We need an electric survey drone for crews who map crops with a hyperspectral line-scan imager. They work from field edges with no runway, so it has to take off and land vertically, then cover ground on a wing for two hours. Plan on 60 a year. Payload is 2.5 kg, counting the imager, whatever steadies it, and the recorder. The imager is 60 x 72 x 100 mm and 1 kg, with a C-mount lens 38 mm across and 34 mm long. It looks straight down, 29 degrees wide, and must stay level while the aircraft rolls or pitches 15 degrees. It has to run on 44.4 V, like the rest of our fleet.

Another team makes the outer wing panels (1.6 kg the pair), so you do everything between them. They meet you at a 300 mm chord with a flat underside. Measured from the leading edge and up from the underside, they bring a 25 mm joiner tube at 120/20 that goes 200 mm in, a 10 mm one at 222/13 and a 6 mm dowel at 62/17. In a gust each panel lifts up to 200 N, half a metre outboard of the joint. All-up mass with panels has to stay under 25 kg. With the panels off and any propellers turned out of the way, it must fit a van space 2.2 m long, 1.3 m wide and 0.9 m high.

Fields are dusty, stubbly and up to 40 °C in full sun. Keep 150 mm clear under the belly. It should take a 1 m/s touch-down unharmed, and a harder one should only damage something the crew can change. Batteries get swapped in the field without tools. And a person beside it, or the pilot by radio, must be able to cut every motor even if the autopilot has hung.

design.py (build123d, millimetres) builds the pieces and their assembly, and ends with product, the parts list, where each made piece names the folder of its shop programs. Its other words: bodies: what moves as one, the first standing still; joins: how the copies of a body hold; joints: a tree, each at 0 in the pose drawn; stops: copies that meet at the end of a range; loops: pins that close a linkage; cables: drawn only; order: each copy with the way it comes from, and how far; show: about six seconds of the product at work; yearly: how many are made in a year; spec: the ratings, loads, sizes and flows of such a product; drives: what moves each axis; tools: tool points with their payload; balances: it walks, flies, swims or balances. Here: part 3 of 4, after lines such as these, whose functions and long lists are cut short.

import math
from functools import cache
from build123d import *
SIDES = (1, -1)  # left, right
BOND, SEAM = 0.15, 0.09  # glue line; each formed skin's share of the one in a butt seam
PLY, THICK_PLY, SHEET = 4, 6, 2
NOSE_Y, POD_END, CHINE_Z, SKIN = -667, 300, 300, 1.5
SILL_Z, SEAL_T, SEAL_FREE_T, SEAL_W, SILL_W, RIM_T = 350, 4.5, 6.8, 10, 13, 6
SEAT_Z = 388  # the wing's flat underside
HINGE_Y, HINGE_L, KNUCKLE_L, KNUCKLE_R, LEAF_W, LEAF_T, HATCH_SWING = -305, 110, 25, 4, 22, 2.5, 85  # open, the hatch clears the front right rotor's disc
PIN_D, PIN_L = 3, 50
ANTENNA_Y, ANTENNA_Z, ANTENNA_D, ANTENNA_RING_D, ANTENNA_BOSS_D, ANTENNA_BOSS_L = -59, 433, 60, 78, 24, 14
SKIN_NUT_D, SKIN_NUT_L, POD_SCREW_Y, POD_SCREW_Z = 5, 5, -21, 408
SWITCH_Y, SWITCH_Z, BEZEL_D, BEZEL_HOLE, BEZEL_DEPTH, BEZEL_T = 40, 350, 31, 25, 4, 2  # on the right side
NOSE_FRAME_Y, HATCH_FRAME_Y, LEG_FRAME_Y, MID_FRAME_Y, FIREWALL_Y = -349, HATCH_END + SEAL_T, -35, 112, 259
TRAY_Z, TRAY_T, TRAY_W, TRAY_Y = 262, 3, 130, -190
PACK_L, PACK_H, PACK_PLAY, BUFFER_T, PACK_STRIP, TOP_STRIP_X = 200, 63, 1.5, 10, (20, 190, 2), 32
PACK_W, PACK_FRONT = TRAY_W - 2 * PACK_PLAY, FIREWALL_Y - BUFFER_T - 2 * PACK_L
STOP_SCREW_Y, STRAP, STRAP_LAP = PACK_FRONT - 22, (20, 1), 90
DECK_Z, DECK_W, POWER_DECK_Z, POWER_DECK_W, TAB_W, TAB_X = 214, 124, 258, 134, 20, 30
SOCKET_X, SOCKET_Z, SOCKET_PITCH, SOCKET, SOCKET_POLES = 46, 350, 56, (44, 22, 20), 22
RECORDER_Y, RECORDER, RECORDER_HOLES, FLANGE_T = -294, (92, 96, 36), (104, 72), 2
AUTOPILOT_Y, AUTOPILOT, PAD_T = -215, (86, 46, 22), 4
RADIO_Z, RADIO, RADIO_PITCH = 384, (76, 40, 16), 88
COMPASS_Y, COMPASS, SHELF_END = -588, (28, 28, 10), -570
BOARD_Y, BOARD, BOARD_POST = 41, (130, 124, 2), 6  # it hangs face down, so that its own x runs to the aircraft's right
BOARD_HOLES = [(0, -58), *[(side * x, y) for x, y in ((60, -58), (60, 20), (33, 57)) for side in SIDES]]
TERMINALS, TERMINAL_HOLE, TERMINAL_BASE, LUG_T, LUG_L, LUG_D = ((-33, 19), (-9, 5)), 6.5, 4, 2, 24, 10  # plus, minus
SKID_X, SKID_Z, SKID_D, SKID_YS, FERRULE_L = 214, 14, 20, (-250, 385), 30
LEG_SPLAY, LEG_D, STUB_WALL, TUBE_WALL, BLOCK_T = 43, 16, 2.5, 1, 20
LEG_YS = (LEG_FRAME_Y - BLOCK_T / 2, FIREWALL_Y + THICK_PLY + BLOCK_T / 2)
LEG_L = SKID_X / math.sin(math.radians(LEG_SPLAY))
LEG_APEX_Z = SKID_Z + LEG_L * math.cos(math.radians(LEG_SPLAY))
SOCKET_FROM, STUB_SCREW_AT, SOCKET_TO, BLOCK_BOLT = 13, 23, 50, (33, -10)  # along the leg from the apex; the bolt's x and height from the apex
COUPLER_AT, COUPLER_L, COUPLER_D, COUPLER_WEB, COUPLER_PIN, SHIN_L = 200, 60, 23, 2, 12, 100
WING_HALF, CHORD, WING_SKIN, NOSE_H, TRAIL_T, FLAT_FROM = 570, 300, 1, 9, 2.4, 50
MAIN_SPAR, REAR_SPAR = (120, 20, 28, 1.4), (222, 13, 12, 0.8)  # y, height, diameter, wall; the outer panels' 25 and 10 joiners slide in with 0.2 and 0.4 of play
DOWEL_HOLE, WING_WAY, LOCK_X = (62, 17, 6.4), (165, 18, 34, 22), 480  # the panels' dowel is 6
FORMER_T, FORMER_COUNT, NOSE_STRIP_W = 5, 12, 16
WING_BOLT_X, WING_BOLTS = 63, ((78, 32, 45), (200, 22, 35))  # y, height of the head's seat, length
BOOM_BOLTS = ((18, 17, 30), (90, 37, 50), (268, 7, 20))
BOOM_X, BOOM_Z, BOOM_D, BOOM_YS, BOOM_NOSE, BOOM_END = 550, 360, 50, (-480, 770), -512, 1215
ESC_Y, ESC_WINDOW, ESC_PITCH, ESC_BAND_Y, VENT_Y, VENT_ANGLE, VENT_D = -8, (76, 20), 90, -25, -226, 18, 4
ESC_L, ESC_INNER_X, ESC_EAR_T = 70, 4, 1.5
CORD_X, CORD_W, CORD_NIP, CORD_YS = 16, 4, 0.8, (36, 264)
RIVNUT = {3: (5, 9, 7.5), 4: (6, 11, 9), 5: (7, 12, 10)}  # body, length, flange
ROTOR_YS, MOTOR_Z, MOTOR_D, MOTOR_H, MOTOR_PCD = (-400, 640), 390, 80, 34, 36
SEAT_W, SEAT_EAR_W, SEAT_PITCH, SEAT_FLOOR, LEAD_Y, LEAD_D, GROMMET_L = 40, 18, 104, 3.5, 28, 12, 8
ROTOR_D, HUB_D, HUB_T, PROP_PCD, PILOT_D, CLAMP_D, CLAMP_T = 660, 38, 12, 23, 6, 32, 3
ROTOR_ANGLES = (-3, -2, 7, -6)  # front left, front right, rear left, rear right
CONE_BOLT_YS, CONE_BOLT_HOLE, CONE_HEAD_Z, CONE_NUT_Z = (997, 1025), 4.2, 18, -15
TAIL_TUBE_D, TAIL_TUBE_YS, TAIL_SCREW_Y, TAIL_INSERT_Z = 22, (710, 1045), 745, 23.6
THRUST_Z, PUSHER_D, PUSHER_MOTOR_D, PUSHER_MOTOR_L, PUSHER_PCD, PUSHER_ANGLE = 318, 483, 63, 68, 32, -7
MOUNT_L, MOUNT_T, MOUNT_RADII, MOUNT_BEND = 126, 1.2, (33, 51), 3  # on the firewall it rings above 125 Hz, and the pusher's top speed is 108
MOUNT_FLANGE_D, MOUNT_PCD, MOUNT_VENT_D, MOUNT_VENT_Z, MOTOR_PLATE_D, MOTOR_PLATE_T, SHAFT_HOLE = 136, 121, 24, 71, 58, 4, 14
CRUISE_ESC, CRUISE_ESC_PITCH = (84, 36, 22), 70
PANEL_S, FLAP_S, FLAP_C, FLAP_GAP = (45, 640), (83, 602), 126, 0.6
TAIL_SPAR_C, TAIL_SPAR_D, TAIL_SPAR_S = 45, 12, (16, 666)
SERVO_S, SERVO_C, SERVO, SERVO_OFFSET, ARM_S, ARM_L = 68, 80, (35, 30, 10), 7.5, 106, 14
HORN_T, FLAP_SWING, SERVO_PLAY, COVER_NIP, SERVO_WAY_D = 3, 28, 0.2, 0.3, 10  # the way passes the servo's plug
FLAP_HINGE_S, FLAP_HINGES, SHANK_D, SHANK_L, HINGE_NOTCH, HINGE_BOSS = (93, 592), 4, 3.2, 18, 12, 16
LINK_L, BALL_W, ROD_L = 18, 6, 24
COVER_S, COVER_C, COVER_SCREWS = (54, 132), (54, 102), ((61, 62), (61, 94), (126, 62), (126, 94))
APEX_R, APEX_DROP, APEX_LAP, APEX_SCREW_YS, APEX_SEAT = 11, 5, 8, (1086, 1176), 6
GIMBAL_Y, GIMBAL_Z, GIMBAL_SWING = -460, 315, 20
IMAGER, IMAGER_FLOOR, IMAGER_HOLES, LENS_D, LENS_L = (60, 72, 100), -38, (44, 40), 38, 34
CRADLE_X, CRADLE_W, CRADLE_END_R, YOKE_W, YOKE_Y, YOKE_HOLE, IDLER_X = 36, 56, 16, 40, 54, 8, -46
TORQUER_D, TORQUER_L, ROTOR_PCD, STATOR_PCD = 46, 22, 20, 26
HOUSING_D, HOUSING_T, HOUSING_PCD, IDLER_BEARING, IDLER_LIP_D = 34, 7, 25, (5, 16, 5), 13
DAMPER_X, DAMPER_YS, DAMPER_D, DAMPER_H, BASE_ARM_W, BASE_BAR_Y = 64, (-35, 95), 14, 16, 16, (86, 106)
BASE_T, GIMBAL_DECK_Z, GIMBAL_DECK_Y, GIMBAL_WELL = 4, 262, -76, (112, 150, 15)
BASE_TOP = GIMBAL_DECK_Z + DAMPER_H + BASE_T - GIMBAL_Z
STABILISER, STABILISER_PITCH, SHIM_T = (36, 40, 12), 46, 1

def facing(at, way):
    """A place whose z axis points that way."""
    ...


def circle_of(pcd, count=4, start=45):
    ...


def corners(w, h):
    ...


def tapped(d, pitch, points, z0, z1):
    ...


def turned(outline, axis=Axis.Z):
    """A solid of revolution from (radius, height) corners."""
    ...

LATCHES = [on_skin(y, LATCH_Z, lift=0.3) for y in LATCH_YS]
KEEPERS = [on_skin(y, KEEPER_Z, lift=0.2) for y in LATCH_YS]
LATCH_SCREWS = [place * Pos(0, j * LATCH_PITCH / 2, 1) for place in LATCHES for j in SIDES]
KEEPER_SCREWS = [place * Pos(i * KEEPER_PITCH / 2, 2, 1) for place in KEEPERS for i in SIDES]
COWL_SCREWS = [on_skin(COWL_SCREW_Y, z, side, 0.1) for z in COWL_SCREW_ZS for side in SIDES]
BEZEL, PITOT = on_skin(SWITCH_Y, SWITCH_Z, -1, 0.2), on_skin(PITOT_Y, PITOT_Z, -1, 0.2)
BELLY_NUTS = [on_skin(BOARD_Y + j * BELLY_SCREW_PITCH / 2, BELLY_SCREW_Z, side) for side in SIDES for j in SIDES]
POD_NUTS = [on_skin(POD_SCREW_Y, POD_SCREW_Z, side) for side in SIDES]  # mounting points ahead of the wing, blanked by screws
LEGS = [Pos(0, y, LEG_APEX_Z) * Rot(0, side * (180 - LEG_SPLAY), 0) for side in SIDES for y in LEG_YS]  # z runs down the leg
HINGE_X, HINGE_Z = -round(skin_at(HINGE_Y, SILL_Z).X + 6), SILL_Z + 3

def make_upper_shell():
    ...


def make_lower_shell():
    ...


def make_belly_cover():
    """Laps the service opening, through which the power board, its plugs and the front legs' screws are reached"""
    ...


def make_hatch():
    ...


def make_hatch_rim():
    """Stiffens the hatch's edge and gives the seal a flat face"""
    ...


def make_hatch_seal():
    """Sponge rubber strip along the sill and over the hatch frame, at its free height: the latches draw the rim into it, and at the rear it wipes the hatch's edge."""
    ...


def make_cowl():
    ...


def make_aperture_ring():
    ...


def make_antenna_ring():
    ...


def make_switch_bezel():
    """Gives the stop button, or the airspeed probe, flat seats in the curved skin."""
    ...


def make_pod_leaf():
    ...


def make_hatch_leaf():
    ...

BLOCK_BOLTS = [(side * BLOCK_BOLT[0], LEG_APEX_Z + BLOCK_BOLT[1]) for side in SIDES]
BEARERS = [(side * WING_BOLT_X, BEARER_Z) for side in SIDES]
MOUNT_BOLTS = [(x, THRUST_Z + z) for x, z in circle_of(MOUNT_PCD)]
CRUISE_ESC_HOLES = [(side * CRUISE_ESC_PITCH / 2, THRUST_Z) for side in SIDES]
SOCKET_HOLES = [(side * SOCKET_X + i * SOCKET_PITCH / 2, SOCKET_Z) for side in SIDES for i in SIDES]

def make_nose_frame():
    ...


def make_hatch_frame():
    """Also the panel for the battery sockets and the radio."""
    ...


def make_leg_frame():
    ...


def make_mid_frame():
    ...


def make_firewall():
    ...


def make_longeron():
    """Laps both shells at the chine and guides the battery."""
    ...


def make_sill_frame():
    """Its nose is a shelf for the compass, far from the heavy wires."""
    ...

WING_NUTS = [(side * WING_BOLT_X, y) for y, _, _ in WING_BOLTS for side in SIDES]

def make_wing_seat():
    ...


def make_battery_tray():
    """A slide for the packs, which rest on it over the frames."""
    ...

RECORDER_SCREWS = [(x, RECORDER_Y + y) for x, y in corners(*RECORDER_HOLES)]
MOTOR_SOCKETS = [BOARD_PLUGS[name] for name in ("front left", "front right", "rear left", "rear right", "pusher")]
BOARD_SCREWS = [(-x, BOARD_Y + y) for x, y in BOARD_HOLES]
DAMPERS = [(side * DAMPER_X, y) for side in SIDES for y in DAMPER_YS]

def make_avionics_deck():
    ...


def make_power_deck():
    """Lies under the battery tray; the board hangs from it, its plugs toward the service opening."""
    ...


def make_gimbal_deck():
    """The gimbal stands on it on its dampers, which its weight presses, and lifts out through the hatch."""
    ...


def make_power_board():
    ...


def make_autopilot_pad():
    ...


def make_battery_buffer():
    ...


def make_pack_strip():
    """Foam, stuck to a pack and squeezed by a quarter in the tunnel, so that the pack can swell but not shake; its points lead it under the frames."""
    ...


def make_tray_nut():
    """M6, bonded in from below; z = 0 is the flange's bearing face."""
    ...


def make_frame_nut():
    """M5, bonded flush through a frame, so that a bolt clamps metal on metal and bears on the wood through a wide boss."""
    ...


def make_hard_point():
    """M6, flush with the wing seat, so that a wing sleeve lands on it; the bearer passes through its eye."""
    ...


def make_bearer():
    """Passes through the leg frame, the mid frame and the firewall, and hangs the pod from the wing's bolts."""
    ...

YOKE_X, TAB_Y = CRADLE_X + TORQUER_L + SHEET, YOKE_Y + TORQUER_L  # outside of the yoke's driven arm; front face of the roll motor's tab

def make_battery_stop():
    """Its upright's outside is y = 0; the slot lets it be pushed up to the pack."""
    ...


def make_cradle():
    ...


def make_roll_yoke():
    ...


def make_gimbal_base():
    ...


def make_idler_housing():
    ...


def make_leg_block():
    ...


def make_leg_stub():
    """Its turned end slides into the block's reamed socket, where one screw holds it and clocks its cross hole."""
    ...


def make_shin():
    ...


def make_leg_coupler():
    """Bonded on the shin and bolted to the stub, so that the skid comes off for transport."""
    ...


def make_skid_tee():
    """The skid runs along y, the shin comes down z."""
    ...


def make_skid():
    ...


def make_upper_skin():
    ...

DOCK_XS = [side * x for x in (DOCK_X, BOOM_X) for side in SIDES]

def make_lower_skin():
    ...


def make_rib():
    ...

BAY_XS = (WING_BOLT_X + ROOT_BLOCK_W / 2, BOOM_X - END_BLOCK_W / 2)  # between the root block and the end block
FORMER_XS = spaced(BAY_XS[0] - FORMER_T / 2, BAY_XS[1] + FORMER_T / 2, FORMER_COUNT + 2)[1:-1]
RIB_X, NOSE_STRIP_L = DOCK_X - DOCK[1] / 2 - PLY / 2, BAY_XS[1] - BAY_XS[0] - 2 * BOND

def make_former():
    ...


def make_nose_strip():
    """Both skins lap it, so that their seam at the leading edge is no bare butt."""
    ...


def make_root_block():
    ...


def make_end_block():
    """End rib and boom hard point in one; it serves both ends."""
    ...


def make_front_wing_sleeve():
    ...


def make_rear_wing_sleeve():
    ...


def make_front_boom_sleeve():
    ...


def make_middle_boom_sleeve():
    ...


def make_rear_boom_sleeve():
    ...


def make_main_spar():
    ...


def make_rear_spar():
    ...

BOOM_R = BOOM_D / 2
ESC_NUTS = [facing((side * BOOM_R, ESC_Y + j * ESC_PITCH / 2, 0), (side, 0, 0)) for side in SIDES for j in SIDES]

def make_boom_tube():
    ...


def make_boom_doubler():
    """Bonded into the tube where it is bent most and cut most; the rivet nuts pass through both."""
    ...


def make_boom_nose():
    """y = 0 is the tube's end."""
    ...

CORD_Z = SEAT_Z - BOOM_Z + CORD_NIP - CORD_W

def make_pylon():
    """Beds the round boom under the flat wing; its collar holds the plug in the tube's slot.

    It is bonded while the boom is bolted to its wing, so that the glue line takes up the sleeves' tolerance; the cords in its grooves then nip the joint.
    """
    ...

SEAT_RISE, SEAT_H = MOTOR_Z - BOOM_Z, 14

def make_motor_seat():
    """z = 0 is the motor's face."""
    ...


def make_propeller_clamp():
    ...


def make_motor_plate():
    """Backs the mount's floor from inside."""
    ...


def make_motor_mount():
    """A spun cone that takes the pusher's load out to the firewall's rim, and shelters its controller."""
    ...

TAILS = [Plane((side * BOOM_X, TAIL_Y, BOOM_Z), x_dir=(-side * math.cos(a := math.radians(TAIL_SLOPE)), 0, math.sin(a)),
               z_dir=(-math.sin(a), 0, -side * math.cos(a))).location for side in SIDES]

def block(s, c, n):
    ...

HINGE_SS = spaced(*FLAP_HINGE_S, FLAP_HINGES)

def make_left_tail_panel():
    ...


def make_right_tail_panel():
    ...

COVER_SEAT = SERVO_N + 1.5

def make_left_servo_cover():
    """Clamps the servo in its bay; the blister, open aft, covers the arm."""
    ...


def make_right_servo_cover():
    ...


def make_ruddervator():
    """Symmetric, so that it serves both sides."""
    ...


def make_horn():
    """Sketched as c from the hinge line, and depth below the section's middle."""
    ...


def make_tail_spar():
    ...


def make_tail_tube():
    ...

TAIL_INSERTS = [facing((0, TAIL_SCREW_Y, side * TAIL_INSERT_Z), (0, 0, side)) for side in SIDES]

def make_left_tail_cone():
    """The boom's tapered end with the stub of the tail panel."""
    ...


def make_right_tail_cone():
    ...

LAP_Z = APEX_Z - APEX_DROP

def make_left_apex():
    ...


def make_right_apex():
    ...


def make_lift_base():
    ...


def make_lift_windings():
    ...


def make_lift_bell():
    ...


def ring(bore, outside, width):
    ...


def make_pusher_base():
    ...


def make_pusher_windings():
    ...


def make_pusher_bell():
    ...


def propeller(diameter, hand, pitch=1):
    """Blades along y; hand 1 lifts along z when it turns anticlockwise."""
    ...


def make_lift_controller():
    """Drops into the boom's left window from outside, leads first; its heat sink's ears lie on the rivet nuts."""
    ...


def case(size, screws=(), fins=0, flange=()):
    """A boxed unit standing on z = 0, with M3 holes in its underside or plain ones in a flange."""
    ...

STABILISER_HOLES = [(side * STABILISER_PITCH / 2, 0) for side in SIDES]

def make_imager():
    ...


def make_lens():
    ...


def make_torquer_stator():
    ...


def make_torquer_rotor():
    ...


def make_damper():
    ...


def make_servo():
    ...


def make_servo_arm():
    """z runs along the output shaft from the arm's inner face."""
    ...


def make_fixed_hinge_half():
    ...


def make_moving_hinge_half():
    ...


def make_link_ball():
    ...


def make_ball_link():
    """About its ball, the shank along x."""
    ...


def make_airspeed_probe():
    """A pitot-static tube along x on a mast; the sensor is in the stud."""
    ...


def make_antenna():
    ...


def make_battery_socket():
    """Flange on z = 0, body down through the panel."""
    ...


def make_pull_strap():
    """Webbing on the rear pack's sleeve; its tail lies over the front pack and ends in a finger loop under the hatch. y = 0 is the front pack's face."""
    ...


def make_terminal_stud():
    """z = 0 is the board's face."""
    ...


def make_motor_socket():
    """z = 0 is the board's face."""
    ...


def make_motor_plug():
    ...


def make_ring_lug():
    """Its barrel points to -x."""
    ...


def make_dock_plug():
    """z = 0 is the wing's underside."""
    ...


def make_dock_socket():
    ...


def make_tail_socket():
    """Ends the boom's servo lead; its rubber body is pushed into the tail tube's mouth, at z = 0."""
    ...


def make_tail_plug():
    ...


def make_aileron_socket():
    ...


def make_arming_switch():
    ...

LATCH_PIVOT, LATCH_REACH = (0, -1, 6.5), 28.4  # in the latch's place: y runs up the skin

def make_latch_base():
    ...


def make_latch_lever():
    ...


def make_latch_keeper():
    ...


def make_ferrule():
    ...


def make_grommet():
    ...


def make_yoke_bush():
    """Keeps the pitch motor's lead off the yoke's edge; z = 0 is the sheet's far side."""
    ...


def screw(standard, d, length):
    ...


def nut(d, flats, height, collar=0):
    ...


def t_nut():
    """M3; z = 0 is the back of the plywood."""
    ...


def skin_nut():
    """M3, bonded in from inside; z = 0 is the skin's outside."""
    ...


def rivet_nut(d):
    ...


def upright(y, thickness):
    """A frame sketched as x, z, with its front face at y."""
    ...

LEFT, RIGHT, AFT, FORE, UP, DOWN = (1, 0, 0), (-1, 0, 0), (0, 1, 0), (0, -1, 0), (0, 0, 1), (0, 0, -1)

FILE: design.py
FIREWALL_BACK = FIREWALL_Y + THICK_PLY
WING = Pos(0, 0, SEAT_Z)
BOOMS = [Pos(side * BOOM_X, 0, BOOM_Z) for side in SIDES]
MOTORS = [Pos(side * BOOM_X, y, MOTOR_Z) * Rot(0, 0, 180 * (y > 0)) for y in ROTOR_YS for side in SIDES]
BELLS = [place * Rot(0, 0, angle) for place, angle in zip(MOTORS, ROTOR_ANGLES)]
PUSHER_Y = FIREWALL_BACK + MOUNT_L
PUSHER, MOUNT = (Plane((0, PUSHER_Y, THRUST_Z), x_dir=UP, z_dir=toward).location for toward in (AFT, FORE))
HUBS = [place * Pos(0, 0, MOTOR_H) for place in BELLS] + [PUSHER * Rot(0, 0, PUSHER_ANGLE) * Pos(0, 0, PUSHER_MOTOR_L)]
GIMBAL = Pos(0, GIMBAL_Y, GIMBAL_Z)
TORQUERS = [GIMBAL * facing((0, TAB_Y, 0), FORE), GIMBAL * facing((YOKE_X - SHEET, 0, 0), (-1, 0, 0))]
IDLER = GIMBAL * facing((IDLER_X, 0, 0), (-1, 0, 0))
SOCKETS = [Plane((side * SOCKET_X, HATCH_FRAME_Y, SOCKET_Z), x_dir=(1, 0, 0), z_dir=FORE).location for side in SIDES]
RADIO_PLACE = Plane((0, HATCH_FRAME_Y, RADIO_Z), x_dir=LEFT, z_dir=FORE).location
RADIO_HOLES = [(side * RADIO_PITCH / 2, 0) for side in SIDES]
SWITCH, PROBE = (place * Pos(0, 0, BEZEL_T) for place in (BEZEL, PITOT))
BOARD_PLACE = Pos(0, BOARD_Y, POWER_DECK_Z - PLY - BOARD_POST) * Rot(0, 180, 0)
BOARD_FACE = BOARD_PLACE * Pos(0, 0, BOARD[2])
LUGS = [BOARD_FACE * Pos(x, y, TERMINAL_BASE) for x, y in TERMINALS]
STABILISER_PLACE = GIMBAL * Plane((0, -IMAGER[1] / 2, 0), x_dir=LEFT, z_dir=FORE).location
TAIL_MOUTHS = [boom * Pos(0, TAIL_TUBE_YS[0], 0) * Rot(-90, 0, 0) for boom in BOOMS]
SKIDS = [facing((side * SKID_X, 0, SKID_Z), AFT) for side in SIDES]


def on_tail(c, s, thickness):
    """Places for the flat pieces of both linkages: x aft, y out of the underside, z along the hinge line from s."""
    return [TAILS[0] * Plane((s, c, 0), x_dir=(0, 1, 0), z_dir=(1, 0, 0)).location,
            TAILS[1] * Plane((s + thickness, c, 0), x_dir=(0, 1, 0), z_dir=(-1, 0, 0)).location]


def on_linkage(s, way=1):
    """The four ball studs, at s along the hinge line; x points along the pushrod."""
    return [tail * Plane((s, c, side * ARM_L), x_dir=(0, toward, 0), z_dir=(way, 0, 0)).location for tail, side in zip(TAILS, SIDES) for c, toward in ((SERVO_C, 1), (FLAP_C, -1))]


ROD_S = ARM_S + HORN_T + BALL_W / 2
FLAP_HINGE_PLACES = [tail * Plane((s, FLAP_C, 0), x_dir=AFT, z_dir=LEFT).location for tail in TAILS for s in HINGE_SS]

if __name__ == "__main__":
    def copies(places, piece):
        return [place * piece for place in places]

    def button(d, length):
        return screw("ISO7380", d, length)

    def across_wing(x, thickness):
        return WING * Plane.YZ.offset(x - thickness / 2).location

    lock_nut = {3: nut(3, 5.5, 2.4, 1.6), 4: nut(4, 7, 3.2, 1.8), 6: nut(6, 10, 5.2, 1.8)}
    insert = turned([(2, -6), (2.5, -6), (2.5, 0), (2, 0)])
    frame_nuts = [facing((x, y, z), way) for points, y, way in ((BLOCK_BOLTS, LEG_FRAME_Y, AFT), (BLOCK_BOLTS + MOUNT_BOLTS, FIREWALL_BACK, FORE)) for x, z in points]
    idler_side = GIMBAL * facing((-CRADLE_X, 0, 0), RIGHT)
    coupler_bolts = [leg * facing((0, -COUPLER_D / 2, COUPLER_AT - COUPLER_PIN), FORE) for leg in LEGS]
    avionics_screws = [Pos(x, y, DECK_Z) for x, y in RECORDER_SCREWS] + [RADIO_PLACE * Pos(x, y) for x, y in RADIO_HOLES]
    packs = [Pos(0, PACK_FRONT + k * PACK_L, TRAY_Z) for k in (1.5, 0.5)]
    strips = [place for side in SIDES for place in (Pos(side * TOP_STRIP_X, 0, PACK_H), Pos(side * PACK_W / 2, 0, CHINE_Z - TRAY_Z) * Rot(0, side * 90, 0))]
    latch_screws = LATCH_SCREWS + KEEPER_SCREWS
    wing_bolts, boom_bolts = ([[WING * Pos(side * x, y, seat) for side in SIDES] for y, seat, _ in bolts] for x, bolts in ((WING_BOLT_X, WING_BOLTS), (BOOM_X, BOOM_BOLTS)))
    assembly = Compound(children=[
        # pod
        Location() * make_lower_shell(),  # Lower shell-1
        Location() * make_upper_shell(),  # Upper shell-1
        Location() * make_hatch(),  # Hatch-1
        Location() * make_hatch_rim(),  # Hatch rim-1
        Location() * make_hatch_seal(),  # Hatch seal-1
        Location() * make_cowl(),  # Cowl-1
        *copies(COWL_SCREWS, screw("TAPPING", 2.9, 9.5)),  # Cowl screw
        Location() * make_aperture_ring(),  # Aperture ring-1
        Location() * make_belly_cover(),  # Belly cover-1
        *copies(BELLY_NUTS + POD_NUTS, skin_nut()),  # Skin nut
        *copies([place * Pos(0, 0, BOND + SKIN) for place in BELLY_NUTS], button(3, 6)),  # Belly screw
        *copies(POD_NUTS, button(3, 6)),  # Pod screw
        Location() * make_antenna_ring(),  # Antenna ring-1
        Pos(0, ANTENNA_Y, ANTENNA_Z) * make_antenna(),  # Antenna-1
        facing((0, ANTENNA_Y, ANTENNA_Z - ANTENNA_BOSS_L), DOWN) * nut(12, 18, 6),  # Antenna nut-1
        Location() * make_pod_leaf(),  # Pod leaf-1
        Location() * make_hatch_leaf(),  # Hatch leaf-1
        *copies([facing((HINGE_X, HINGE_Y + side * HINGE_L / 2, HINGE_Z), (0, -side, 0)) for side in SIDES], turned([(0, 0), (PIN_D / 2, 0), (PIN_D / 2, PIN_L), (0, PIN_L)])),  # Hatch pin
        *copies(LATCHES, make_latch_base()),  # Latch base
        *copies(LATCHES, make_latch_lever()),  # Latch lever
        *copies(KEEPERS, make_latch_keeper()),  # Latch keeper
        *copies(latch_screws, screw("ISO7045", 2, 6)),  # Latch screw
        *copies([place * Pos(0, 0, -1.45 - SKIN) * Rot(180, 0, 0) for place in latch_screws], nut(2, 4, 1.6)),  # Latch nut
        # frames
        upright(NOSE_FRAME_Y, PLY) * make_nose_frame(),  # Nose frame-1
        upright(HATCH_FRAME_Y, PLY) * make_hatch_frame(),  # Hatch frame-1
        upright(LEG_FRAME_Y, THICK_PLY) * make_leg_frame(),  # Leg frame-1
        upright(MID_FRAME_Y, PLY) * make_mid_frame(),  # Mid frame-1
        upright(FIREWALL_Y, THICK_PLY) * make_firewall(),  # Firewall-1
        *copies([Pos(0, 0, CHINE_Z) * Rot(0, angle, 0) * Pos(0, 0, -PLY / 2) for angle in (0, 180)], make_longeron()),  # Longeron
        Pos(0, 0, SILL_Z - PLY) * make_sill_frame(),  # Sill frame-1
        Pos(0, 0, SEAT_Z - THICK_PLY) * make_wing_seat(),  # Wing seat-1
        *copies([Pos(x, y, SEAT_Z) * Rot(0, 180, 0) for x, y in WING_NUTS], make_hard_point()),  # Hard point
        *copies([Pos(x, 0, z) * Rot(-90, 0, 0) for x, z in BEARERS], make_bearer()),  # Bearer
        *copies(frame_nuts, make_frame_nut()),  # Frame nut
        Pos(0, 0, DECK_Z - PLY) * make_avionics_deck(),  # Avionics deck-1
        Pos(0, 0, POWER_DECK_Z - PLY) * make_power_deck(),  # Power deck-1
        Pos(0, 0, GIMBAL_DECK_Z - PLY) * make_gimbal_deck(),  # Gimbal deck-1
        # battery
        Pos(0, 0, TRAY_Z - TRAY_T) * make_battery_tray(),  # Battery tray-1
        Pos(0, STOP_SCREW_Y, TRAY_Z - TRAY_T) * make_tray_nut(),  # Tray nut-1
        Pos(0, 0, TRAY_Z + PACK_H / 2) * upright(FIREWALL_Y - BUFFER_T, BUFFER_T) * make_battery_buffer(),  # Battery buffer-1
        *copies(packs, case((PACK_W, PACK_L, PACK_H))),  # Battery

        *copies([pack * place for pack in packs for place in strips], make_pack_strip()),  # Pack strip
        Pos(0, PACK_FRONT, TRAY_Z + PACK_H) * make_pull_strap(),  # Pull strap-1
        Pos(0, PACK_FRONT, TRAY_Z) * make_battery_stop(),  # Battery stop-1
        Pos(0, STOP_SCREW_Y, TRAY_Z + SHEET) * turned([(0, -12), (3, -12), (3, 0), (6, 0), (6, 10), (12, 10), (12, 15), (0, 15)]),  # Thumb screw-1
        *copies(SOCKETS, make_battery_socket()),  # Battery socket
        *copies([facing((x, HATCH_FRAME_Y - 3, z), FORE) for x, z in SOCKET_HOLES], button(3, 12)),  # Socket screw
        *copies([facing((x, HATCH_FRAME_Y + PLY, z), AFT) for x, z in SOCKET_HOLES], lock_nut[3]),  # Socket nut
        *copies([BEZEL, PITOT], make_switch_bezel()),  # Switch bezel
        SWITCH * make_arming_switch(),  # Arming switch-1
        *copies([place * facing((0, 0, -BEZEL_DEPTH), DOWN) for place in (BEZEL, PITOT)], nut(12, 18, 6)),  # Switch nut
        # avionics
        Pos(0, RECORDER_Y, DECK_Z) * case(RECORDER, fins=12, flange=corners(*RECORDER_HOLES)),  # Recorder-1
        RADIO_PLACE * case(RADIO, fins=9, flange=RADIO_HOLES),  # Radio-1
        *copies([place * Pos(0, 0, FLANGE_T) for place in avionics_screws], button(3, 6)),  # Avionics screw
        *copies([place * Pos(0, 0, -PLY) for place in avionics_screws], t_nut()),  # Avionics nut
        Pos(0, AUTOPILOT_Y, DECK_Z) * make_autopilot_pad(),  # Autopilot pad-1
        Pos(0, AUTOPILOT_Y, DECK_Z + PAD_T) * case(AUTOPILOT),  # Autopilot-1
        Pos(0, COMPASS_Y, SILL_Z) * case(COMPASS),  # Compass-1
        PROBE * make_airspeed_probe(),  # Airspeed probe-1
        BOARD_PLACE * make_power_board(),  # Power board-1
        *copies([BOARD_PLACE * Pos(x, y, -BOARD_POST) for x, y in BOARD_HOLES], ring(3.2, 7, BOARD_POST)),  # Board spacer
        *copies([BOARD_FACE * Pos(x, y) for x, y in BOARD_HOLES], button(3, 12)),  # Board screw
        *copies([facing((x, y, POWER_DECK_Z), DOWN) for x, y in BOARD_SCREWS], t_nut()),  # Board nut
        *copies([BOARD_FACE * Pos(x, y) for x, y in TERMINALS], make_terminal_stud()),  # Terminal stud
        *copies([BOARD_FACE * Pos(x, y) for x, y in MOTOR_SOCKETS], make_motor_socket()),  # Motor socket
        *copies([BOARD_FACE * Pos(x, y) for x, y in MOTOR_SOCKETS], make_motor_plug()),  # Motor plug
        *copies(LUGS, make_ring_lug()),  # Ring lug
        *copies([place * Pos(0, 0, LUG_T) for place in LUGS], lock_nut[6]),  # Terminal nut
        # gimbal and imager
        *copies([Pos(x, GIMBAL_Y + y, GIMBAL_DECK_Z - PLY) for x, y in DAMPERS], t_nut()),  # Damper nut
        *copies([Pos(x, GIMBAL_Y + y, GIMBAL_DECK_Z) for x, y in DAMPERS], make_damper()),  # Damper
        *copies([GIMBAL * Pos(x, y, BASE_TOP) for x, y in DAMPERS], button(3, 8)),  # Damper screw
        GIMBAL * make_gimbal_base(),  # Gimbal base-1
        GIMBAL * make_roll_yoke(),  # Roll yoke-1
        TORQUERS[0] * Pos(0, 0, TORQUER_L) * make_yoke_bush(),  # Yoke bush-1
        GIMBAL * make_cradle(),  # Cradle-1
        *copies(TORQUERS, make_torquer_stator()),  # Gimbal stator
        *copies(TORQUERS, make_torquer_rotor()),  # Gimbal rotor
        *copies([TORQUERS[0] * facing((x, y, -BASE_T), DOWN) for x, y in circle_of(STATOR_PCD)], button(3, 8)),  # Roll stator screw
        *copies([TORQUERS[1] * facing((x, y, -SHEET), DOWN) for x, y in circle_of(STATOR_PCD)], button(3, 6)),  # Pitch stator screw
        *copies([place * Pos(x, y, TORQUER_L + SHEET) for place in TORQUERS for x, y in circle_of(ROTOR_PCD)], button(3, 6)),  # Rotor screw
        IDLER * make_idler_housing(),  # Idler housing-1
        *copies([IDLER * facing((x, y, -SHEET), DOWN) for x, y in circle_of(HOUSING_PCD)], button(3, 8)),  # Housing screw
        IDLER * ring(9.1, *IDLER_BEARING[1:]),  # Idler outer ring-1
        IDLER * ring(IDLER_BEARING[0], 8.5, IDLER_BEARING[2]),  # Idler inner ring-1
        idler_side * ring(4.05, 8, SHIM_T),  # Pivot washer-1
        idler_side * Pos(0, 0, SHIM_T) * turned([(0, -5), (2, -5), (2, 0), (2.5, 0), (2.5, 15), (4, 15), (4, 19), (0, 19)]),  # Pivot screw-1
        GIMBAL * facing((SHEET - CRADLE_X, 0, 0), (1, 0, 0)) * turned([(2, -0.9), (2.7, -0.9), (2.7, 0), (3.95, 0), (3.95, 2), (2, 2)]),  # Pivot nut-1
        GIMBAL * Pos(0, 0, IMAGER_FLOOR) * make_imager(),  # Imager-1
        GIMBAL * Pos(0, 0, IMAGER_FLOOR) * make_lens(),  # Lens-1
        *copies([GIMBAL * facing((x, y, IMAGER_FLOOR - SHEET), DOWN) for x, y in corners(*IMAGER_HOLES)], button(3, 6)),  # Imager screw
        STABILISER_PLACE * case(STABILISER, flange=STABILISER_HOLES),  # Stabiliser-1
        *copies([STABILISER_PLACE * Pos(x, y, FLANGE_T) for x, y in STABILISER_HOLES], button(3, 6)),  # Stabiliser screw
        # landing gear
        *copies([Pos(0, 0, LEG_APEX_Z) * upright(y - BLOCK_T / 2, BLOCK_T) for y in LEG_YS], make_leg_block()),  # Leg block
        *copies([place * facing((0, 0, -BLOCK_T), DOWN) for place in frame_nuts[:4]], button(5, 30)),  # Block bolt
        *copies([leg * Pos(0, 0, SOCKET_FROM) for leg in LEGS], make_leg_stub()),  # Leg stub
        *copies([leg * facing((0, BLOCK_T / 2, STUB_SCREW_AT), AFT) for leg in LEGS], button(4, 8)),  # Stub screw
        *copies([leg * Pos(0, 0, COUPLER_AT) for leg in LEGS], make_leg_coupler()),  # Leg coupler
        *copies(coupler_bolts, button(3, 30)),  # Coupler bolt
        *copies([place * Pos(0, 0, -COUPLER_D) * Rot(180, 0, 0) for place in coupler_bolts], lock_nut[3]),  # Coupler nut
        *copies([leg * Pos(0, 0, COUPLER_AT + COUPLER_WEB / 2) for leg in LEGS], make_shin()),  # Shin
        *copies([leg * Pos(0, 0, LEG_L) * Rot(0, 180, 0) for leg in LEGS], make_skid_tee()),  # Skid tee
        *copies(SKIDS, make_skid()),  # Skid
        *copies([facing((side * SKID_X, y + way * (FERRULE_L - 8), SKID_Z), (0, way, 0)) for side in SIDES for y, way in zip(SKID_YS, SIDES)], make_ferrule()),  # Ferrule
        # pusher
        MOUNT * make_motor_mount(),  # Motor mount-1
        *copies([place * facing((0, 0, -MOUNT_T), DOWN) for place in frame_nuts[4:]], button(5, 10)),  # Mount screw
        MOUNT * Pos(0, 0, MOUNT_T) * make_motor_plate(),  # Motor plate-1
        *copies([MOUNT * Pos(x, y, MOUNT_T + MOTOR_PLATE_T) for x, y in circle_of(PUSHER_PCD, start=0)], button(4, 12)),  # Pusher screw
        PUSHER * make_pusher_base(),  # Pusher base-1
        PUSHER * make_pusher_windings(),  # Pusher windings-1
        PUSHER * Rot(0, 0, PUSHER_ANGLE) * make_pusher_bell(),  # Pusher bell-1
        *copies([PUSHER * Pos(0, 0, z) for z in (1, 46)], ring(8, 19, 6)),  # Pusher bearing
        HUBS[4] * Pos(0, 0, HUB_T) * Rot(0, 180, 0) * propeller(PUSHER_D, 1, 1.5),  # Pusher propeller-1
        Plane((0, FIREWALL_BACK, THRUST_Z), x_dir=(1, 0, 0), z_dir=AFT).location * case(CRUISE_ESC, [(x, 0) for x, _ in CRUISE_ESC_HOLES], fins=9),  # Cruise controller-1
        *copies([facing((x, FIREWALL_Y, z), FORE) for x, z in CRUISE_ESC_HOLES], button(3, 10)),  # Cruise controller screw
        # wing
        WING * make_upper_skin(),  # Upper skin-1
        WING * make_lower_skin(),  # Lower skin-1
        WING * Plane((0, *MAIN_SPAR[:2]), x_dir=AFT, z_dir=LEFT).location * make_main_spar(),  # Main spar-1
        WING * Plane((0, *REAR_SPAR[:2]), x_dir=AFT, z_dir=LEFT).location * make_rear_spar(),  # Rear spar-1
        *copies([across_wing(side * RIB_X, PLY) for side in SIDES], make_rib()),  # Rib
        *copies([across_wing(side * x, FORMER_T) for side in SIDES for x in FORMER_XS], make_former()),  # Former
        *copies([across_wing(side * sum(BAY_XS) / 2, NOSE_STRIP_L) for side in SIDES], make_nose_strip()),  # Nose strip
        *copies([WING * Pos(side * WING_BOLT_X, 0, 0) for side in SIDES], make_root_block()),  # Root block
        *copies([WING * Pos(side * BOOM_X, 0, 0) for side in SIDES], make_end_block()),  # End block
        *copies([WING * Plane((side * WING_HALF, *WING_WAY[:2]), x_dir=AFT, z_dir=(side, 0, 0)).location for side in SIDES], make_aileron_socket()),  # Aileron socket
        *copies([WING * Pos(x, WING_WAY[0]) for x in DOCK_XS], make_dock_socket()),  # Dock socket
        *copies([WING * Pos(x, WING_WAY[0]) for x in DOCK_XS], make_dock_plug()),  # Dock plug
        *copies(wing_bolts[0], make_front_wing_sleeve()),  # Front wing sleeve
        *copies(wing_bolts[1], make_rear_wing_sleeve()),  # Rear wing sleeve
        *copies(boom_bolts[0], make_front_boom_sleeve()),  # Front boom sleeve
        *copies(boom_bolts[1], make_middle_boom_sleeve()),  # Middle boom sleeve
        *copies(boom_bolts[2], make_rear_boom_sleeve()),  # Rear boom sleeve
        *copies(wing_bolts[0], screw("ISO4762", 6, WING_BOLTS[0][2])),  # Front wing bolt
        *copies(wing_bolts[1], screw("ISO4762", 6, WING_BOLTS[1][2])),  # Rear wing bolt
        *copies(boom_bolts[0], button(5, BOOM_BOLTS[0][2])),  # Front boom bolt
        *copies(boom_bolts[1], button(5, BOOM_BOLTS[1][2])),  # Middle boom bolt
        *copies(boom_bolts[2], button(5, BOOM_BOLTS[2][2])),  # Rear boom bolt
        # booms and lift drives
        *copies(BOOMS, make_boom_tube()),  # Boom tube
        *copies(BOOMS, make_boom_doubler()),  # Boom doubler
        *copies([boom * Pos(0, BOOM_YS[0], 0) for boom in BOOMS], make_boom_nose()),  # Boom nose
        *copies(BOOMS, make_pylon()),  # Pylon
        *copies([boom * Pos(side * CORD_X, 0, CORD_Z) for boom in BOOMS for side in SIDES], block((-CORD_W / 2, CORD_W / 2), CORD_YS, (0, CORD_W))),  # Pylon cord
        *copies([boom * Pos(0, y, BOOM_R) for boom in BOOMS for y, _, _ in BOOM_BOLTS], rivet_nut(5)),  # Boom rivet nut
        *copies([place * Pos(0, side * SEAT_PITCH / 2, BOOM_R - SEAT_RISE) for place in MOTORS for side in SIDES], rivet_nut(4)),  # Seat rivet nut
        *copies([boom * Pos(0, ESC_Y, 0) * Rot(0, angle, 0) for boom in BOOMS for angle in (0, 180)], make_lift_controller()),  # Lift controller
        *copies([boom * place for boom in BOOMS for place in ESC_NUTS], rivet_nut(3)),  # Controller nut
        *copies([boom * place * Pos(0, 0, 1 + ESC_EAR_T) for boom in BOOMS for place in ESC_NUTS], button(3, 8)),  # Controller screw
        *copies(MOTORS, make_motor_seat()),  # Motor seat
        *copies([place * Pos(0, LEAD_Y, 0) for place in MOTORS], make_grommet()),  # Grommet
        *copies([place * Pos(0, side * SEAT_PITCH / 2, 0) for place in MOTORS for side in SIDES], button(4, 16)),  # Seat screw
        *copies([place * facing((x, y, -SEAT_FLOOR), DOWN) for place in MOTORS for x, y in circle_of(MOTOR_PCD)], button(4, 8)),  # Motor screw
        *copies(MOTORS, make_lift_base()),  # Lift base
        *copies(MOTORS, make_lift_windings()),  # Lift windings
        *copies([place * Pos(0, 0, z) for place in MOTORS for z in (1, 21)], ring(8, 19, 6)),  # Lift bearing
        *copies(BELLS, make_lift_bell()),  # Lift bell
        *copies([HUBS[0], HUBS[3]], propeller(ROTOR_D, 1)),  # Anticlockwise propeller
        *copies([HUBS[1], HUBS[2]], propeller(ROTOR_D, -1)),  # Clockwise propeller
        *copies([hub * Pos(0, 0, HUB_T) for hub in HUBS], make_propeller_clamp()),  # Propeller clamp
        *copies([hub * Pos(x, y, HUB_T + CLAMP_T) for hub in HUBS for x, y in circle_of(PROP_PCD)], button(3, 20)),  # Propeller screw
        # tail
        BOOMS[0] * make_left_tail_cone(),  # Left tail cone-1
        BOOMS[1] * make_right_tail_cone(),  # Right tail cone-1
        *copies([boom * Rot(-90, 0, 0) for boom in BOOMS], make_tail_tube()),  # Tail tube
        *copies(TAIL_MOUTHS, make_tail_socket()),  # Tail socket
        *copies(TAIL_MOUTHS, make_tail_plug()),  # Tail plug
        *copies([boom * place for boom in BOOMS for place in TAIL_INSERTS], insert),  # Tail insert
        *copies([boom * place * Pos(0, 0, BOOM_R - TAIL_INSERT_Z) for boom in BOOMS for place in TAIL_INSERTS], button(4, 8)),  # Tail screw
        *copies([boom * Pos(0, y, CONE_HEAD_Z) for boom in BOOMS for y in CONE_BOLT_YS], screw("ISO4762", 4, 40)),  # Cone bolt
        *copies([boom * facing((0, y, CONE_NUT_Z), DOWN) for boom in BOOMS for y in CONE_BOLT_YS], lock_nut[4]),  # Cone nut
        *copies([tail * facing((0, TAIL_SPAR_C, 0), (1, 0, 0)) for tail in TAILS], make_tail_spar()),  # Tail spar
        TAILS[0] * make_left_tail_panel(),  # Left tail panel-1
        TAILS[1] * make_right_tail_panel(),  # Right tail panel-1
        Location() * make_left_apex(),  # Left apex-1
        Location() * make_right_apex(),  # Right apex-1
        *copies([Pos(0, y, LAP_Z + APEX_SEAT) for y in APEX_SCREW_YS], screw("ISO4762", 4, 12)),  # Apex screw
        *copies([Pos(0, y, LAP_Z) for y in APEX_SCREW_YS], insert),  # Apex insert
        *copies(TAILS, make_ruddervator()),  # Ruddervator
        *copies(FLAP_HINGE_PLACES, make_fixed_hinge_half()),  # Fixed hinge half
        *copies(FLAP_HINGE_PLACES, make_moving_hinge_half()),  # Moving hinge half
        *copies(TAILS, make_servo()),  # Servo
        *copies([tail * Plane((ARM_S, SERVO_C, 0), x_dir=(0, side, 0), z_dir=LEFT).location for tail, side in zip(TAILS, SIDES)], make_servo_arm()),  # Servo arm
        *copies(on_tail(FLAP_C, ARM_S, HORN_T), make_horn()),  # Horn
        *copies(on_linkage(ROD_S), make_link_ball()),  # Link ball
        *copies(on_linkage(ROD_S), make_ball_link()),  # Ball link
        *copies([place * facing(((FLAP_C - SERVO_C + ROD_L) / 2, 0, 0), LEFT) for place in on_linkage(ROD_S)[::2]], turned([(0, -ROD_L), (1.5, -ROD_L), (1.5, 0), (0, 0)])),  # Pushrod
        *copies(on_linkage(ROD_S + BALL_W / 2), button(3, 12)),  # Pushrod screw
        *copies(on_linkage(ARM_S, -1), nut(3, 5.5, 2.4)),  # Pushrod nut
        TAILS[0] * make_left_servo_cover(),  # Left servo cover-1
        TAILS[1] * make_right_servo_cover(),  # Right servo cover-1
        *copies([tail * facing((s, c, side * COVER_SEAT), (0, 0, side)) for tail, side in zip(TAILS, SIDES) for s, c in COVER_SCREWS], screw("TAPPING", 2.2, 6.5)),  # Cover screw
    ])


# ---------------------------------------------------------------- product

def n(name, *numbers):
    """Copy names: n("Rib", 1, 2)."""
    return [f"{name}-{k}" for k in numbers or (1,)]


def run(name, first, count):
    return n(name, *range(first, first + count))


def made(material, finish, *names):
    return {name: {"folder": name.lower().replace(" ", "_"), "material": material, "finish": finish} for name in names}


def bought(what, finish, grams, material=None, threads=None):
    return {key: value for key, value in dict(bought=what, finish=finish, grams=grams, material=material, threads=threads).items() if value}


def standard(listing):
    return {name: {"bought": what, "finish": "stainless steel"} for what, names in listing.items() for name in names.split(", ")}


def male(d, pitch, z0, z1):
    return [{"male": True, "d": d, "pitch": pitch, "from": [0, 0, z0], "to": [0, 0, z1]}]


def point(place, *local):
    return [round(v, 2) for v in (place * Pos(*local or (0, 0, 0))).position]


def way(place, *local):
    return [round(v, 4) for v in (place * Pos(*local)).position - place.position]


def put(names, source=None, travel=30, **more):
    return {"put": names, **({"from": list(source), "travel": travel} if source else {}), **more}


def on_bench(name, steps, source=None, travel=30, **more):
    """A group that is built on the bench and then fitted."""
    return [{"group": name, "steps": steps}, put([f"@{name}"], source, travel, **more)]


def driven(names, places, travel=30):
    """Screws or nuts that each come along their own axis."""
    return [put([name], way(place, 0, 0, 1), travel) for name, place in zip(names, places)]


WHITE, BLACK = "white paint", "black paint"
LIFT_MOTOR = "brushless outrunner motor 80 x 34, 135 rpm/V, 44.4 V, 26 A at 1.8 N m, 43 A peak"
PUSHER_MOTOR = "brushless outrunner motor 63 x 68, 170 rpm/V, 44.4 V 2300 W"
GIMBAL_MOTOR = "brushless gimbal motor 46 x 22 with magnetic encoder and driver, 24 V 0.5 A at 0.25 N m, 1 A peak"
SERVO_NAME = "digital thin-wing servo 30 x 35 x 10 with M3 arm, 8 V 0.7 A, 1 N m at stall"
FLAP_HINGE, BALL_LINK = "nylon hinge point 3.2 x 36 with removable steel pin", "ball link M3 with 6 mm steel ball"
DOCK_NAME = "keyed blind-mate connector 44 x 16, 4 power contacts of 60 A and 9 signal contacts"
LATCH = "stainless over-centre toggle latch 10 x 42"
ROTOR_NAMES = ("front left", "front right", "rear left", "rear right")
PROPELLERS = ("Anticlockwise propeller-1", "Clockwise propeller-1", "Clockwise propeller-2", "Anticlockwise propeller-2", "Pusher propeller-1")
HANDS = ("Left", "Right")
WING_SLEEVES, BOOM_SLEEVES = ("Front wing sleeve", "Rear wing sleeve"), ("Front boom sleeve", "Middle boom sleeve", "Rear boom sleeve")

pieces = {
    **made("ABS", WHITE, "Lower shell", "Upper shell", "Hatch", "Upper skin", "Lower skin"),
    **made("PA12", WHITE, "Cowl", "Belly cover", "Pod leaf", "Hatch leaf", "End block", "Boom nose", "Pylon", "Ruddervator",
           *[f"{hand} {name}" for hand in HANDS for name in ("tail cone", "tail panel", "apex")]),
    **made("PA12", "black plastic", "Hatch rim", "Aperture ring", "Switch bezel", "Skid tee", "Root block", "Left servo cover", "Right servo cover"),
    **made("PA12", "#d9822b paint", "Antenna ring"),
    **made("plywood", "plywood", "Nose frame", "Hatch frame", "Leg frame", "Mid frame", "Firewall", "Longeron", "Sill frame", "Wing seat", "Avionics deck", "Power deck", "Gimbal deck", "Rib"),
    **made("ABS", "grey plastic", "Battery tray"),
    **made("foam", "black foam", "Battery buffer", "Pack strip", "Autopilot pad"),
    **made("foam", "#d8d2c0 foam", "Former", "Nose strip"),
    **made("aluminium 5052-H32", BLACK, "Battery stop", "Gimbal base", "Roll yoke", "Cradle", "Motor mount"),
    **made("aluminium 6061-T6", BLACK, "Idler housing", "Leg coupler", "Motor plate", "Propeller clamp"),
    **made("aluminium 6061-T6", "aluminium", "Hard point", "Bearer", "Frame nut", "Tray nut", "Leg block", "Rear spar", "Boom doubler", "Motor seat", "Tail tube", "Tail spar", "Horn",
           *WING_SLEEVES, *BOOM_SLEEVES),
    **made("aluminium 6061-T6", WHITE, "Boom tube"),
    **made("aluminium 7075-T6", "aluminium", "Main spar"),
    **made("aluminium 7075-T6", BLACK, "Leg stub", "Shin", "Skid"),
    **made("FR4", "green", "Power board"),
    "Hatch seal": bought("soft EPDM sponge rubber seal strip 10 x 7", "black rubber", 46, "rubber EPDM"),
    "Antenna": bought("GNSS antenna with receiver, 5 V 0.2 A, M12 stud", "white plastic", 60, threads=male(12, 1, 0, -ANTENNA_BOSS_L - 8)),
    "Compass": bought("three-axis compass with CAN bus and self-adhesive base, 5 V 0.05 A", "black plastic", 8),
    "Airspeed probe": bought("pitot-static probe with differential pressure sensor and CAN bus, 5 V 0.05 A, M12 stud", "aluminium", 18, threads=male(12, 1, 0, -16)),
    "Skin nut": bought("bond-in nut M3 with 12 mm base", "stainless steel", 1, threads=tapped(3, 0.5, [(0, 0)], 0, -SKIN_NUT_L)),
    "Latch base": bought(LATCH, "blackened steel", 3, "stainless steel 304"),
    "Latch lever": bought(LATCH, "blackened steel", 3, "stainless steel 304"),
    "Latch keeper": bought("stainless strike for a toggle latch", "blackened steel", 2, "stainless steel 304"),
    "Battery": bought("lithium-ion battery pack 6S 22.2 V 36 Ah, with 300 A fuse, protection board and thermistor", "#23447a plastic", 3500),
    "Pull strap": bought("polyester webbing pull strap 20 x 1 with a sewn loop", "#c0281e fabric", 6, "fabric"),
    "Thumb screw": bought("knurled thumb screw DIN 464 M6x12 with nylon locking patch", "aluminium", 8, threads=male(6, 1, 0, -12)),
    "Battery socket": bought("keyed anti-spark panel socket, two 10 mm contacts, 60 V 250 A", "#e0b000 plastic", 36),
    "Arming switch": bought("latching stop push button 12 mm with 12 V lamp, 24 V 0.1 A", "#c0281e plastic", 8, threads=male(12, 1, 0, -16)),
    "Recorder": bought("onboard computer and 2 TB recorder, 12 V 15 W", BLACK, 550),
    "Radio": bought("video and command radio with antennas, 12 V 4 W", "aluminium", 90),
    **{name: bought("T-nut M3 for 4 mm plywood", "zinc steel", 0.8, threads=tapped(3, 0.5, [(0, 0)], PLY - 0.2, -0.8)) for name in ("Avionics nut", "Board nut", "Damper nut")},
    "Autopilot": bought("autopilot with inertial unit and barometer, 5 V 2.5 W, second input 8 V", "#e07020 plastic", 80),
    "Board spacer": bought("nylon spacer 3.2 x 7 x 6", "white plastic", 0.2, "PA6"),
    "Terminal stud": bought("solder-in stud terminal M6, 250 A", "brass", 9, threads=male(6, 1, TERMINAL_BASE + 10, TERMINAL_BASE)),
    "Motor socket": bought("keyed XT60 board socket, 60 A", "#e0b000 plastic", 3.5), "Motor plug": bought("keyed XT60 cable plug with hood, 60 A", "#e0b000 plastic", 4),
    "Yoke bush": bought("sleeve grommet for a 3 mm lead in an 8 mm hole", "black rubber", 0.2, "rubber EPDM"),
    "Ring lug": bought("tinned copper ring lug 25 mm2, M6, with insulated barrel", "tin", 8, "copper"),
    "Damper": bought("rubber vibration mount 14 x 16, M3 male and female", "black rubber", 5, "rubber NR", male(3, 0.5, 0, -6) + tapped(3, 0.5, [(0, 0)], DAMPER_H, DAMPER_H - 6)),
    "Gimbal stator": bought(GIMBAL_MOTOR, BLACK, 80, threads=tapped(3, 0.5, circle_of(STATOR_PCD), 0, 6)),
    "Gimbal rotor": bought(GIMBAL_MOTOR, BLACK, 45, threads=tapped(3, 0.5, circle_of(ROTOR_PCD), TORQUER_L, TORQUER_L - 5.5)),
    "Pivot screw": bought("shoulder screw 5 x 15, M4", "stainless steel", 4, threads=male(4, 0.7, 0, -5)),
    "Pivot washer": bought("hardened shim washer DIN 988 4 x 8 x 1", "steel", 0.3),
    "Stabiliser": bought("gimbal controller with inertial unit and GNSS time input, 5 V 1.5 W", BLACK, 25),
    "Imager": bought("line-scan hyperspectral imager 400 to 1000 nm, C-mount, 12 V 5 W", "#8a1c1c paint", 1000,
                     threads=tapped(3, 0.5, corners(*IMAGER_HOLES), 0, 6) + tapped(25.4, 0.794, [(0, 0)], 0, 6)
                     + [{"male": False, "d": 3, "pitch": 0.5, "from": [x, -IMAGER[1] / 2, -IMAGER_FLOOR], "to": [x, 6 - IMAGER[1] / 2, -IMAGER_FLOOR]} for x, _ in STABILISER_HOLES]),
    "Lens": bought("C-mount lens 17 mm f/1.4", BLACK, 110, threads=male(25.4, 0.794, 0, 4)),
    "Ferrule": bought("rubber tube ferrule 20", "black rubber", 11, "rubber EPDM"),
    "Grommet": bought("sleeve grommet for a 10 mm lead in a 12 mm hole", "black rubber", 0.4, "rubber EPDM"),
    "Pusher base": bought(PUSHER_MOTOR, BLACK, 70, threads=tapped(4, 0.7, circle_of(PUSHER_PCD, start=0), 0, 8)),
    "Pusher windings": bought(PUSHER_MOTOR, "copper", 260),
    "Pusher bearing": bought(PUSHER_MOTOR, "steel", 7),
    "Pusher bell": bought(PUSHER_MOTOR, BLACK, 170, threads=tapped(3, 0.5, circle_of(PROP_PCD), PUSHER_MOTOR_L, PUSHER_MOTOR_L - 8)),
    "Pusher propeller": bought("carbon pusher propeller 19 x 10", "#15151a plastic", 55),
    "Cruise controller": bought("opto-isolated brushless motor controller 12S 44.4 V 80 A", BLACK, 95, threads=tapped(3, 0.5, [(x, 0) for x, _ in CRUISE_ESC_HOLES], 0, 6)),
    "Aileron socket": bought("keyed 5-pin panel socket 34 x 22, 8 V 5 A", "black plastic", 4),
    "Dock plug": bought(f"{DOCK_NAME}: plug", "black plastic", 10), "Dock socket": bought(f"{DOCK_NAME}: socket", "black plastic", 11),
    "Tail socket": bought("keyed 3-pin servo socket in a rubber body for a 20 mm tube, 8 V 3 A", "black rubber", 3, "rubber EPDM"),
    "Tail plug": bought("keyed 3-pin servo plug, 8 V 3 A", "black plastic", 0.5),
    "Pylon cord": bought("solid EPDM rubber cord 4 x 4", "black rubber", 4, "rubber EPDM"),
    "Boom rivet nut": bought("rivet nut M5, flat head", "stainless steel", 2, threads=tapped(5, 0.8, [(0, 0)], 1, -RIVNUT[5][1])),
    "Seat rivet nut": bought("rivet nut M4, flat head", "stainless steel", 1.5, threads=tapped(4, 0.7, [(0, 0)], 1, -RIVNUT[4][1])),
    "Controller nut": bought("rivet nut M3, flat head", "stainless steel", 0.8, threads=tapped(3, 0.5, [(0, 0)], 1, -RIVNUT[3][1])),
    "Lift controller": bought("opto-isolated brushless motor controller for 50 mm arms, 12S 44.4 V 80 A", BLACK, 70),
    "Lift base": bought(LIFT_MOTOR, BLACK, 55, threads=tapped(4, 0.7, circle_of(MOTOR_PCD), 0, 6.5)),
    "Lift windings": bought(LIFT_MOTOR, "#8c2f1c paint", 175),
    "Lift bearing": bought(LIFT_MOTOR, "steel", 7),
    "Lift bell": bought(LIFT_MOTOR, BLACK, 110, threads=tapped(3, 0.5, circle_of(PROP_PCD), MOTOR_H, MOTOR_H - 6.5)),
    "Anticlockwise propeller": bought("carbon propeller 26 x 8.5, anticlockwise", "#2f3350 plastic", 62),
    "Clockwise propeller": bought("carbon propeller 26 x 8.5, clockwise", "#2f3350 plastic", 62),
    "Servo": bought(SERVO_NAME, "#b02020 paint", 27),
    "Servo arm": bought(SERVO_NAME, "aluminium", 2, threads=tapped(3, 0.5, [(0, ARM_L)], 0, HORN_T)),
    "Fixed hinge half": bought(FLAP_HINGE, "white plastic", 0.2, "PA6"), "Moving hinge half": bought(FLAP_HINGE, "white plastic", 0.2, "PA6"),
    "Link ball": bought(BALL_LINK, "steel", 0.6),
    "Ball link": bought(BALL_LINK, "black plastic", 0.5, "PA6-GF30", [{"male": False, "d": 3, "pitch": 0.5, "from": [LINK_L, 0, 0], "to": [LINK_L - 10, 0, 0]}]),
    "Apex insert": {"bought": "INSERT M4x6"}, "Tail insert": {"bought": "INSERT M4x6"},

    # Screws in tapped metal are set with threadlocker, and the latch nuts with a dab of epoxy
    **standard({
        "ISO7380 M3x6": "Avionics screw, Pitch stator screw, Rotor screw, Imager screw, Stabiliser screw, Belly screw, Pod screw",
        "ISO7380 M3x8": "Damper screw, Roll stator screw, Controller screw", "ISO7380 M3x8 with thread lock": "Housing screw",
        "ISO7380 M3x10": "Cruise controller screw", "ISO7380 M3x12": "Socket screw, Board screw, Pushrod screw", "ISO7380 M3x20": "Propeller screw",
        "ISO7380 M3x30": "Coupler bolt", "ISO7380 M4x8": "Motor screw, Tail screw, Stub screw", "ISO7380 M4x12": "Pusher screw",
        "ISO7380 M4x16": "Seat screw", "ISO4762 M4x40": "Cone bolt", "ISO4762 M4x12": "Apex screw", "ISO7380 M5x10": "Mount screw",
        "ISO7380 M5x30": "Front boom bolt, Block bolt", "ISO7380 M5x50": "Middle boom bolt", "ISO7380 M5x20": "Rear boom bolt",
        "ISO4762 M6x45": "Front wing bolt", "ISO4762 M6x35": "Rear wing bolt", "ISO7045 M2x6": "Latch screw", "ISO4032 M2": "Latch nut", "ISO4032 M3": "Pushrod nut",
        "TAPPING 2.9x9.5": "Cowl screw", "TAPPING 2.2x6.5": "Cover screw", "ISO10511 M3": "Socket nut, Coupler nut", "ROD M3x24": "Pushrod",
        "ISO10511 M4": "Cone nut", "ISO7040 M6": "Terminal nut", "ISO4035 M12x1": "Antenna nut, Switch nut", "CLINCH M4": "Pivot nut",
        "ISO2338 3x50": "Hatch pin", "BEARING 625": "Idler outer ring, Idler inner ring"}),
}

bodies = {
    "airframe": [],
    **{f"{name} rotor": [f"Lift bell-{k + 1}", PROPELLERS[k], f"Propeller clamp-{k + 1}", *run("Propeller screw", 4 * k + 1, 4)] for k, name in enumerate(ROTOR_NAMES)},
    "pusher": ["Pusher bell-1", PROPELLERS[4], "Propeller clamp-5", *run("Propeller screw", 17, 4)],
    "roll frame": ["Roll yoke-1", "Yoke bush-1", "Gimbal rotor-1", *run("Rotor screw", 1, 4), "Gimbal stator-2", *run("Pitch stator screw", 1, 4), "Idler housing-1", *run("Housing screw", 1, 4), "Idler outer ring-1"],
    "imager": ["Cradle-1", "Gimbal rotor-2", *run("Rotor screw", 5, 4), "Imager-1", "Lens-1", *run("Imager screw", 1, 4), "Stabiliser-1", *run("Stabiliser screw", 1, 2),
               "Pivot screw-1", "Pivot washer-1", "Pivot nut-1", "Idler inner ring-1"],
    "hatch": ["Hatch-1", "Hatch rim-1", "Hatch leaf-1", *run("Latch keeper", 1, 2), *run("Latch screw", 5, 4), *run("Latch nut", 5, 4)],
    "front latch": ["Latch lever-1"], "rear latch": ["Latch lever-2"],
}
joints = [
    *[{"name": f"{name} rotor", "type": "hinge", "on": "airframe", "moves": f"{name} rotor", "at": point(place), "axis": UP} for name, place in zip(ROTOR_NAMES, MOTORS)],
    {"name": "pusher", "type": "hinge", "on": "airframe", "moves": "pusher", "at": point(PUSHER), "axis": FORE},
    {"name": "gimbal roll", "type": "hinge", "on": "airframe", "moves": "roll frame", "at": point(GIMBAL), "axis": AFT, "range": [-GIMBAL_SWING, GIMBAL_SWING]},
    {"name": "gimbal pitch", "type": "hinge", "on": "roll frame", "moves": "imager", "at": point(GIMBAL), "axis": LEFT, "range": [-GIMBAL_SWING, GIMBAL_SWING]},
    *[{"name": name, "type": "hinge", "on": "airframe", "moves": name, "at": point(place, *LATCH_PIVOT), "axis": way(place, 1, 0, 0), "range": [0, 90],
       "holds_by": [f"Latch base-{k}", f"Latch lever-{k}"]} for k, name, place in zip((1, 2), ("front latch", "rear latch"), LATCHES)],
    {"name": "hatch", "type": "hinge", "on": "airframe", "moves": "hatch", "at": [HINGE_X, HINGE_Y, HINGE_Z], "axis": FORE, "range": [0, HATCH_SWING],
     "after": {"front latch": 90, "rear latch": 90}, "holds_by": "hand"},
]
drives = [
    *[{"joint": f"{name} rotor", "by": [f"Lift base-{k}", f"Lift bell-{k}"], "rated": 1.8, "peak": 3, "speed": 27600} for k, name in enumerate(ROTOR_NAMES, 1)],
    {"joint": "pusher", "by": ["Pusher base-1", "Pusher bell-1"], "rated": 2, "peak": 3, "speed": 39000},
    *[{"joint": f"gimbal {name}", "by": [f"Gimbal stator-{k}", f"Gimbal rotor-{k}"], "rated": 0.25, "peak": 0.5, "speed": 90} for k, name in enumerate(("roll", "pitch"), 1)],
]
loops, BALL_STUD = [], ("Link ball", "Pushrod screw", "Pushrod nut")


def flap_hinges(half, k):
    return run(f"{half} hinge half", FLAP_HINGES * (k - 1) + 1, FLAP_HINGES)


for k, (hand, tail, side) in enumerate(zip(("left", "right"), TAILS, SIDES), 1):
    bodies[f"{hand} servo arm"] = [f"Servo arm-{k}", *[f"{name}-{2 * k - 1}" for name in BALL_STUD]]
    bodies[f"{hand} pushrod"] = [f"Pushrod-{k}", *run("Ball link", 2 * k - 1, 2)]
    bodies[f"{hand} ruddervator"] = [f"Ruddervator-{k}", f"Horn-{k}", *[f"{name}-{2 * k}" for name in BALL_STUD], *flap_hinges("Moving", k)]
    span = way(tail, side, 0, 0)
    joints += [{"name": f"{hand} servo", "type": "hinge", "on": "airframe", "moves": f"{hand} servo arm", "at": point(tail, ARM_S, SERVO_C, 0), "axis": span, "range": [-FLAP_SWING, FLAP_SWING]},
               {"name": f"{hand} pushrod", "type": "hinge", "on": f"{hand} servo arm", "moves": f"{hand} pushrod", "at": point(tail, ROD_S, SERVO_C, side * ARM_L), "axis": span},
               {"name": f"{hand} ruddervator", "type": "hinge", "on": "airframe", "moves": f"{hand} ruddervator", "at": point(tail, ARM_S, FLAP_C, 0), "axis": span}]
    loops.append({"between": [f"{hand} pushrod", f"{hand} ruddervator"], "at": point(tail, ROD_S, FLAP_C, side * ARM_L), "axis": span})
    drives.append({"joint": f"{hand} servo", "by": [f"Servo-{k}", f"Servo arm-{k}"], "rated": 0.5, "peak": 1, "speed": 400})


def bonded(one, others, how="glue"):
    return [[one, other, how] for other in others]


FRAMES = ["Nose frame-1", "Hatch frame-1", "Leg frame-1", "Mid frame-1", "Firewall-1"]
WING_RIBS = run("Rib", 1, 2) + run("Former", 1, 2 * FORMER_COUNT) + run("Root block", 1, 2) + run("End block", 1, 2)
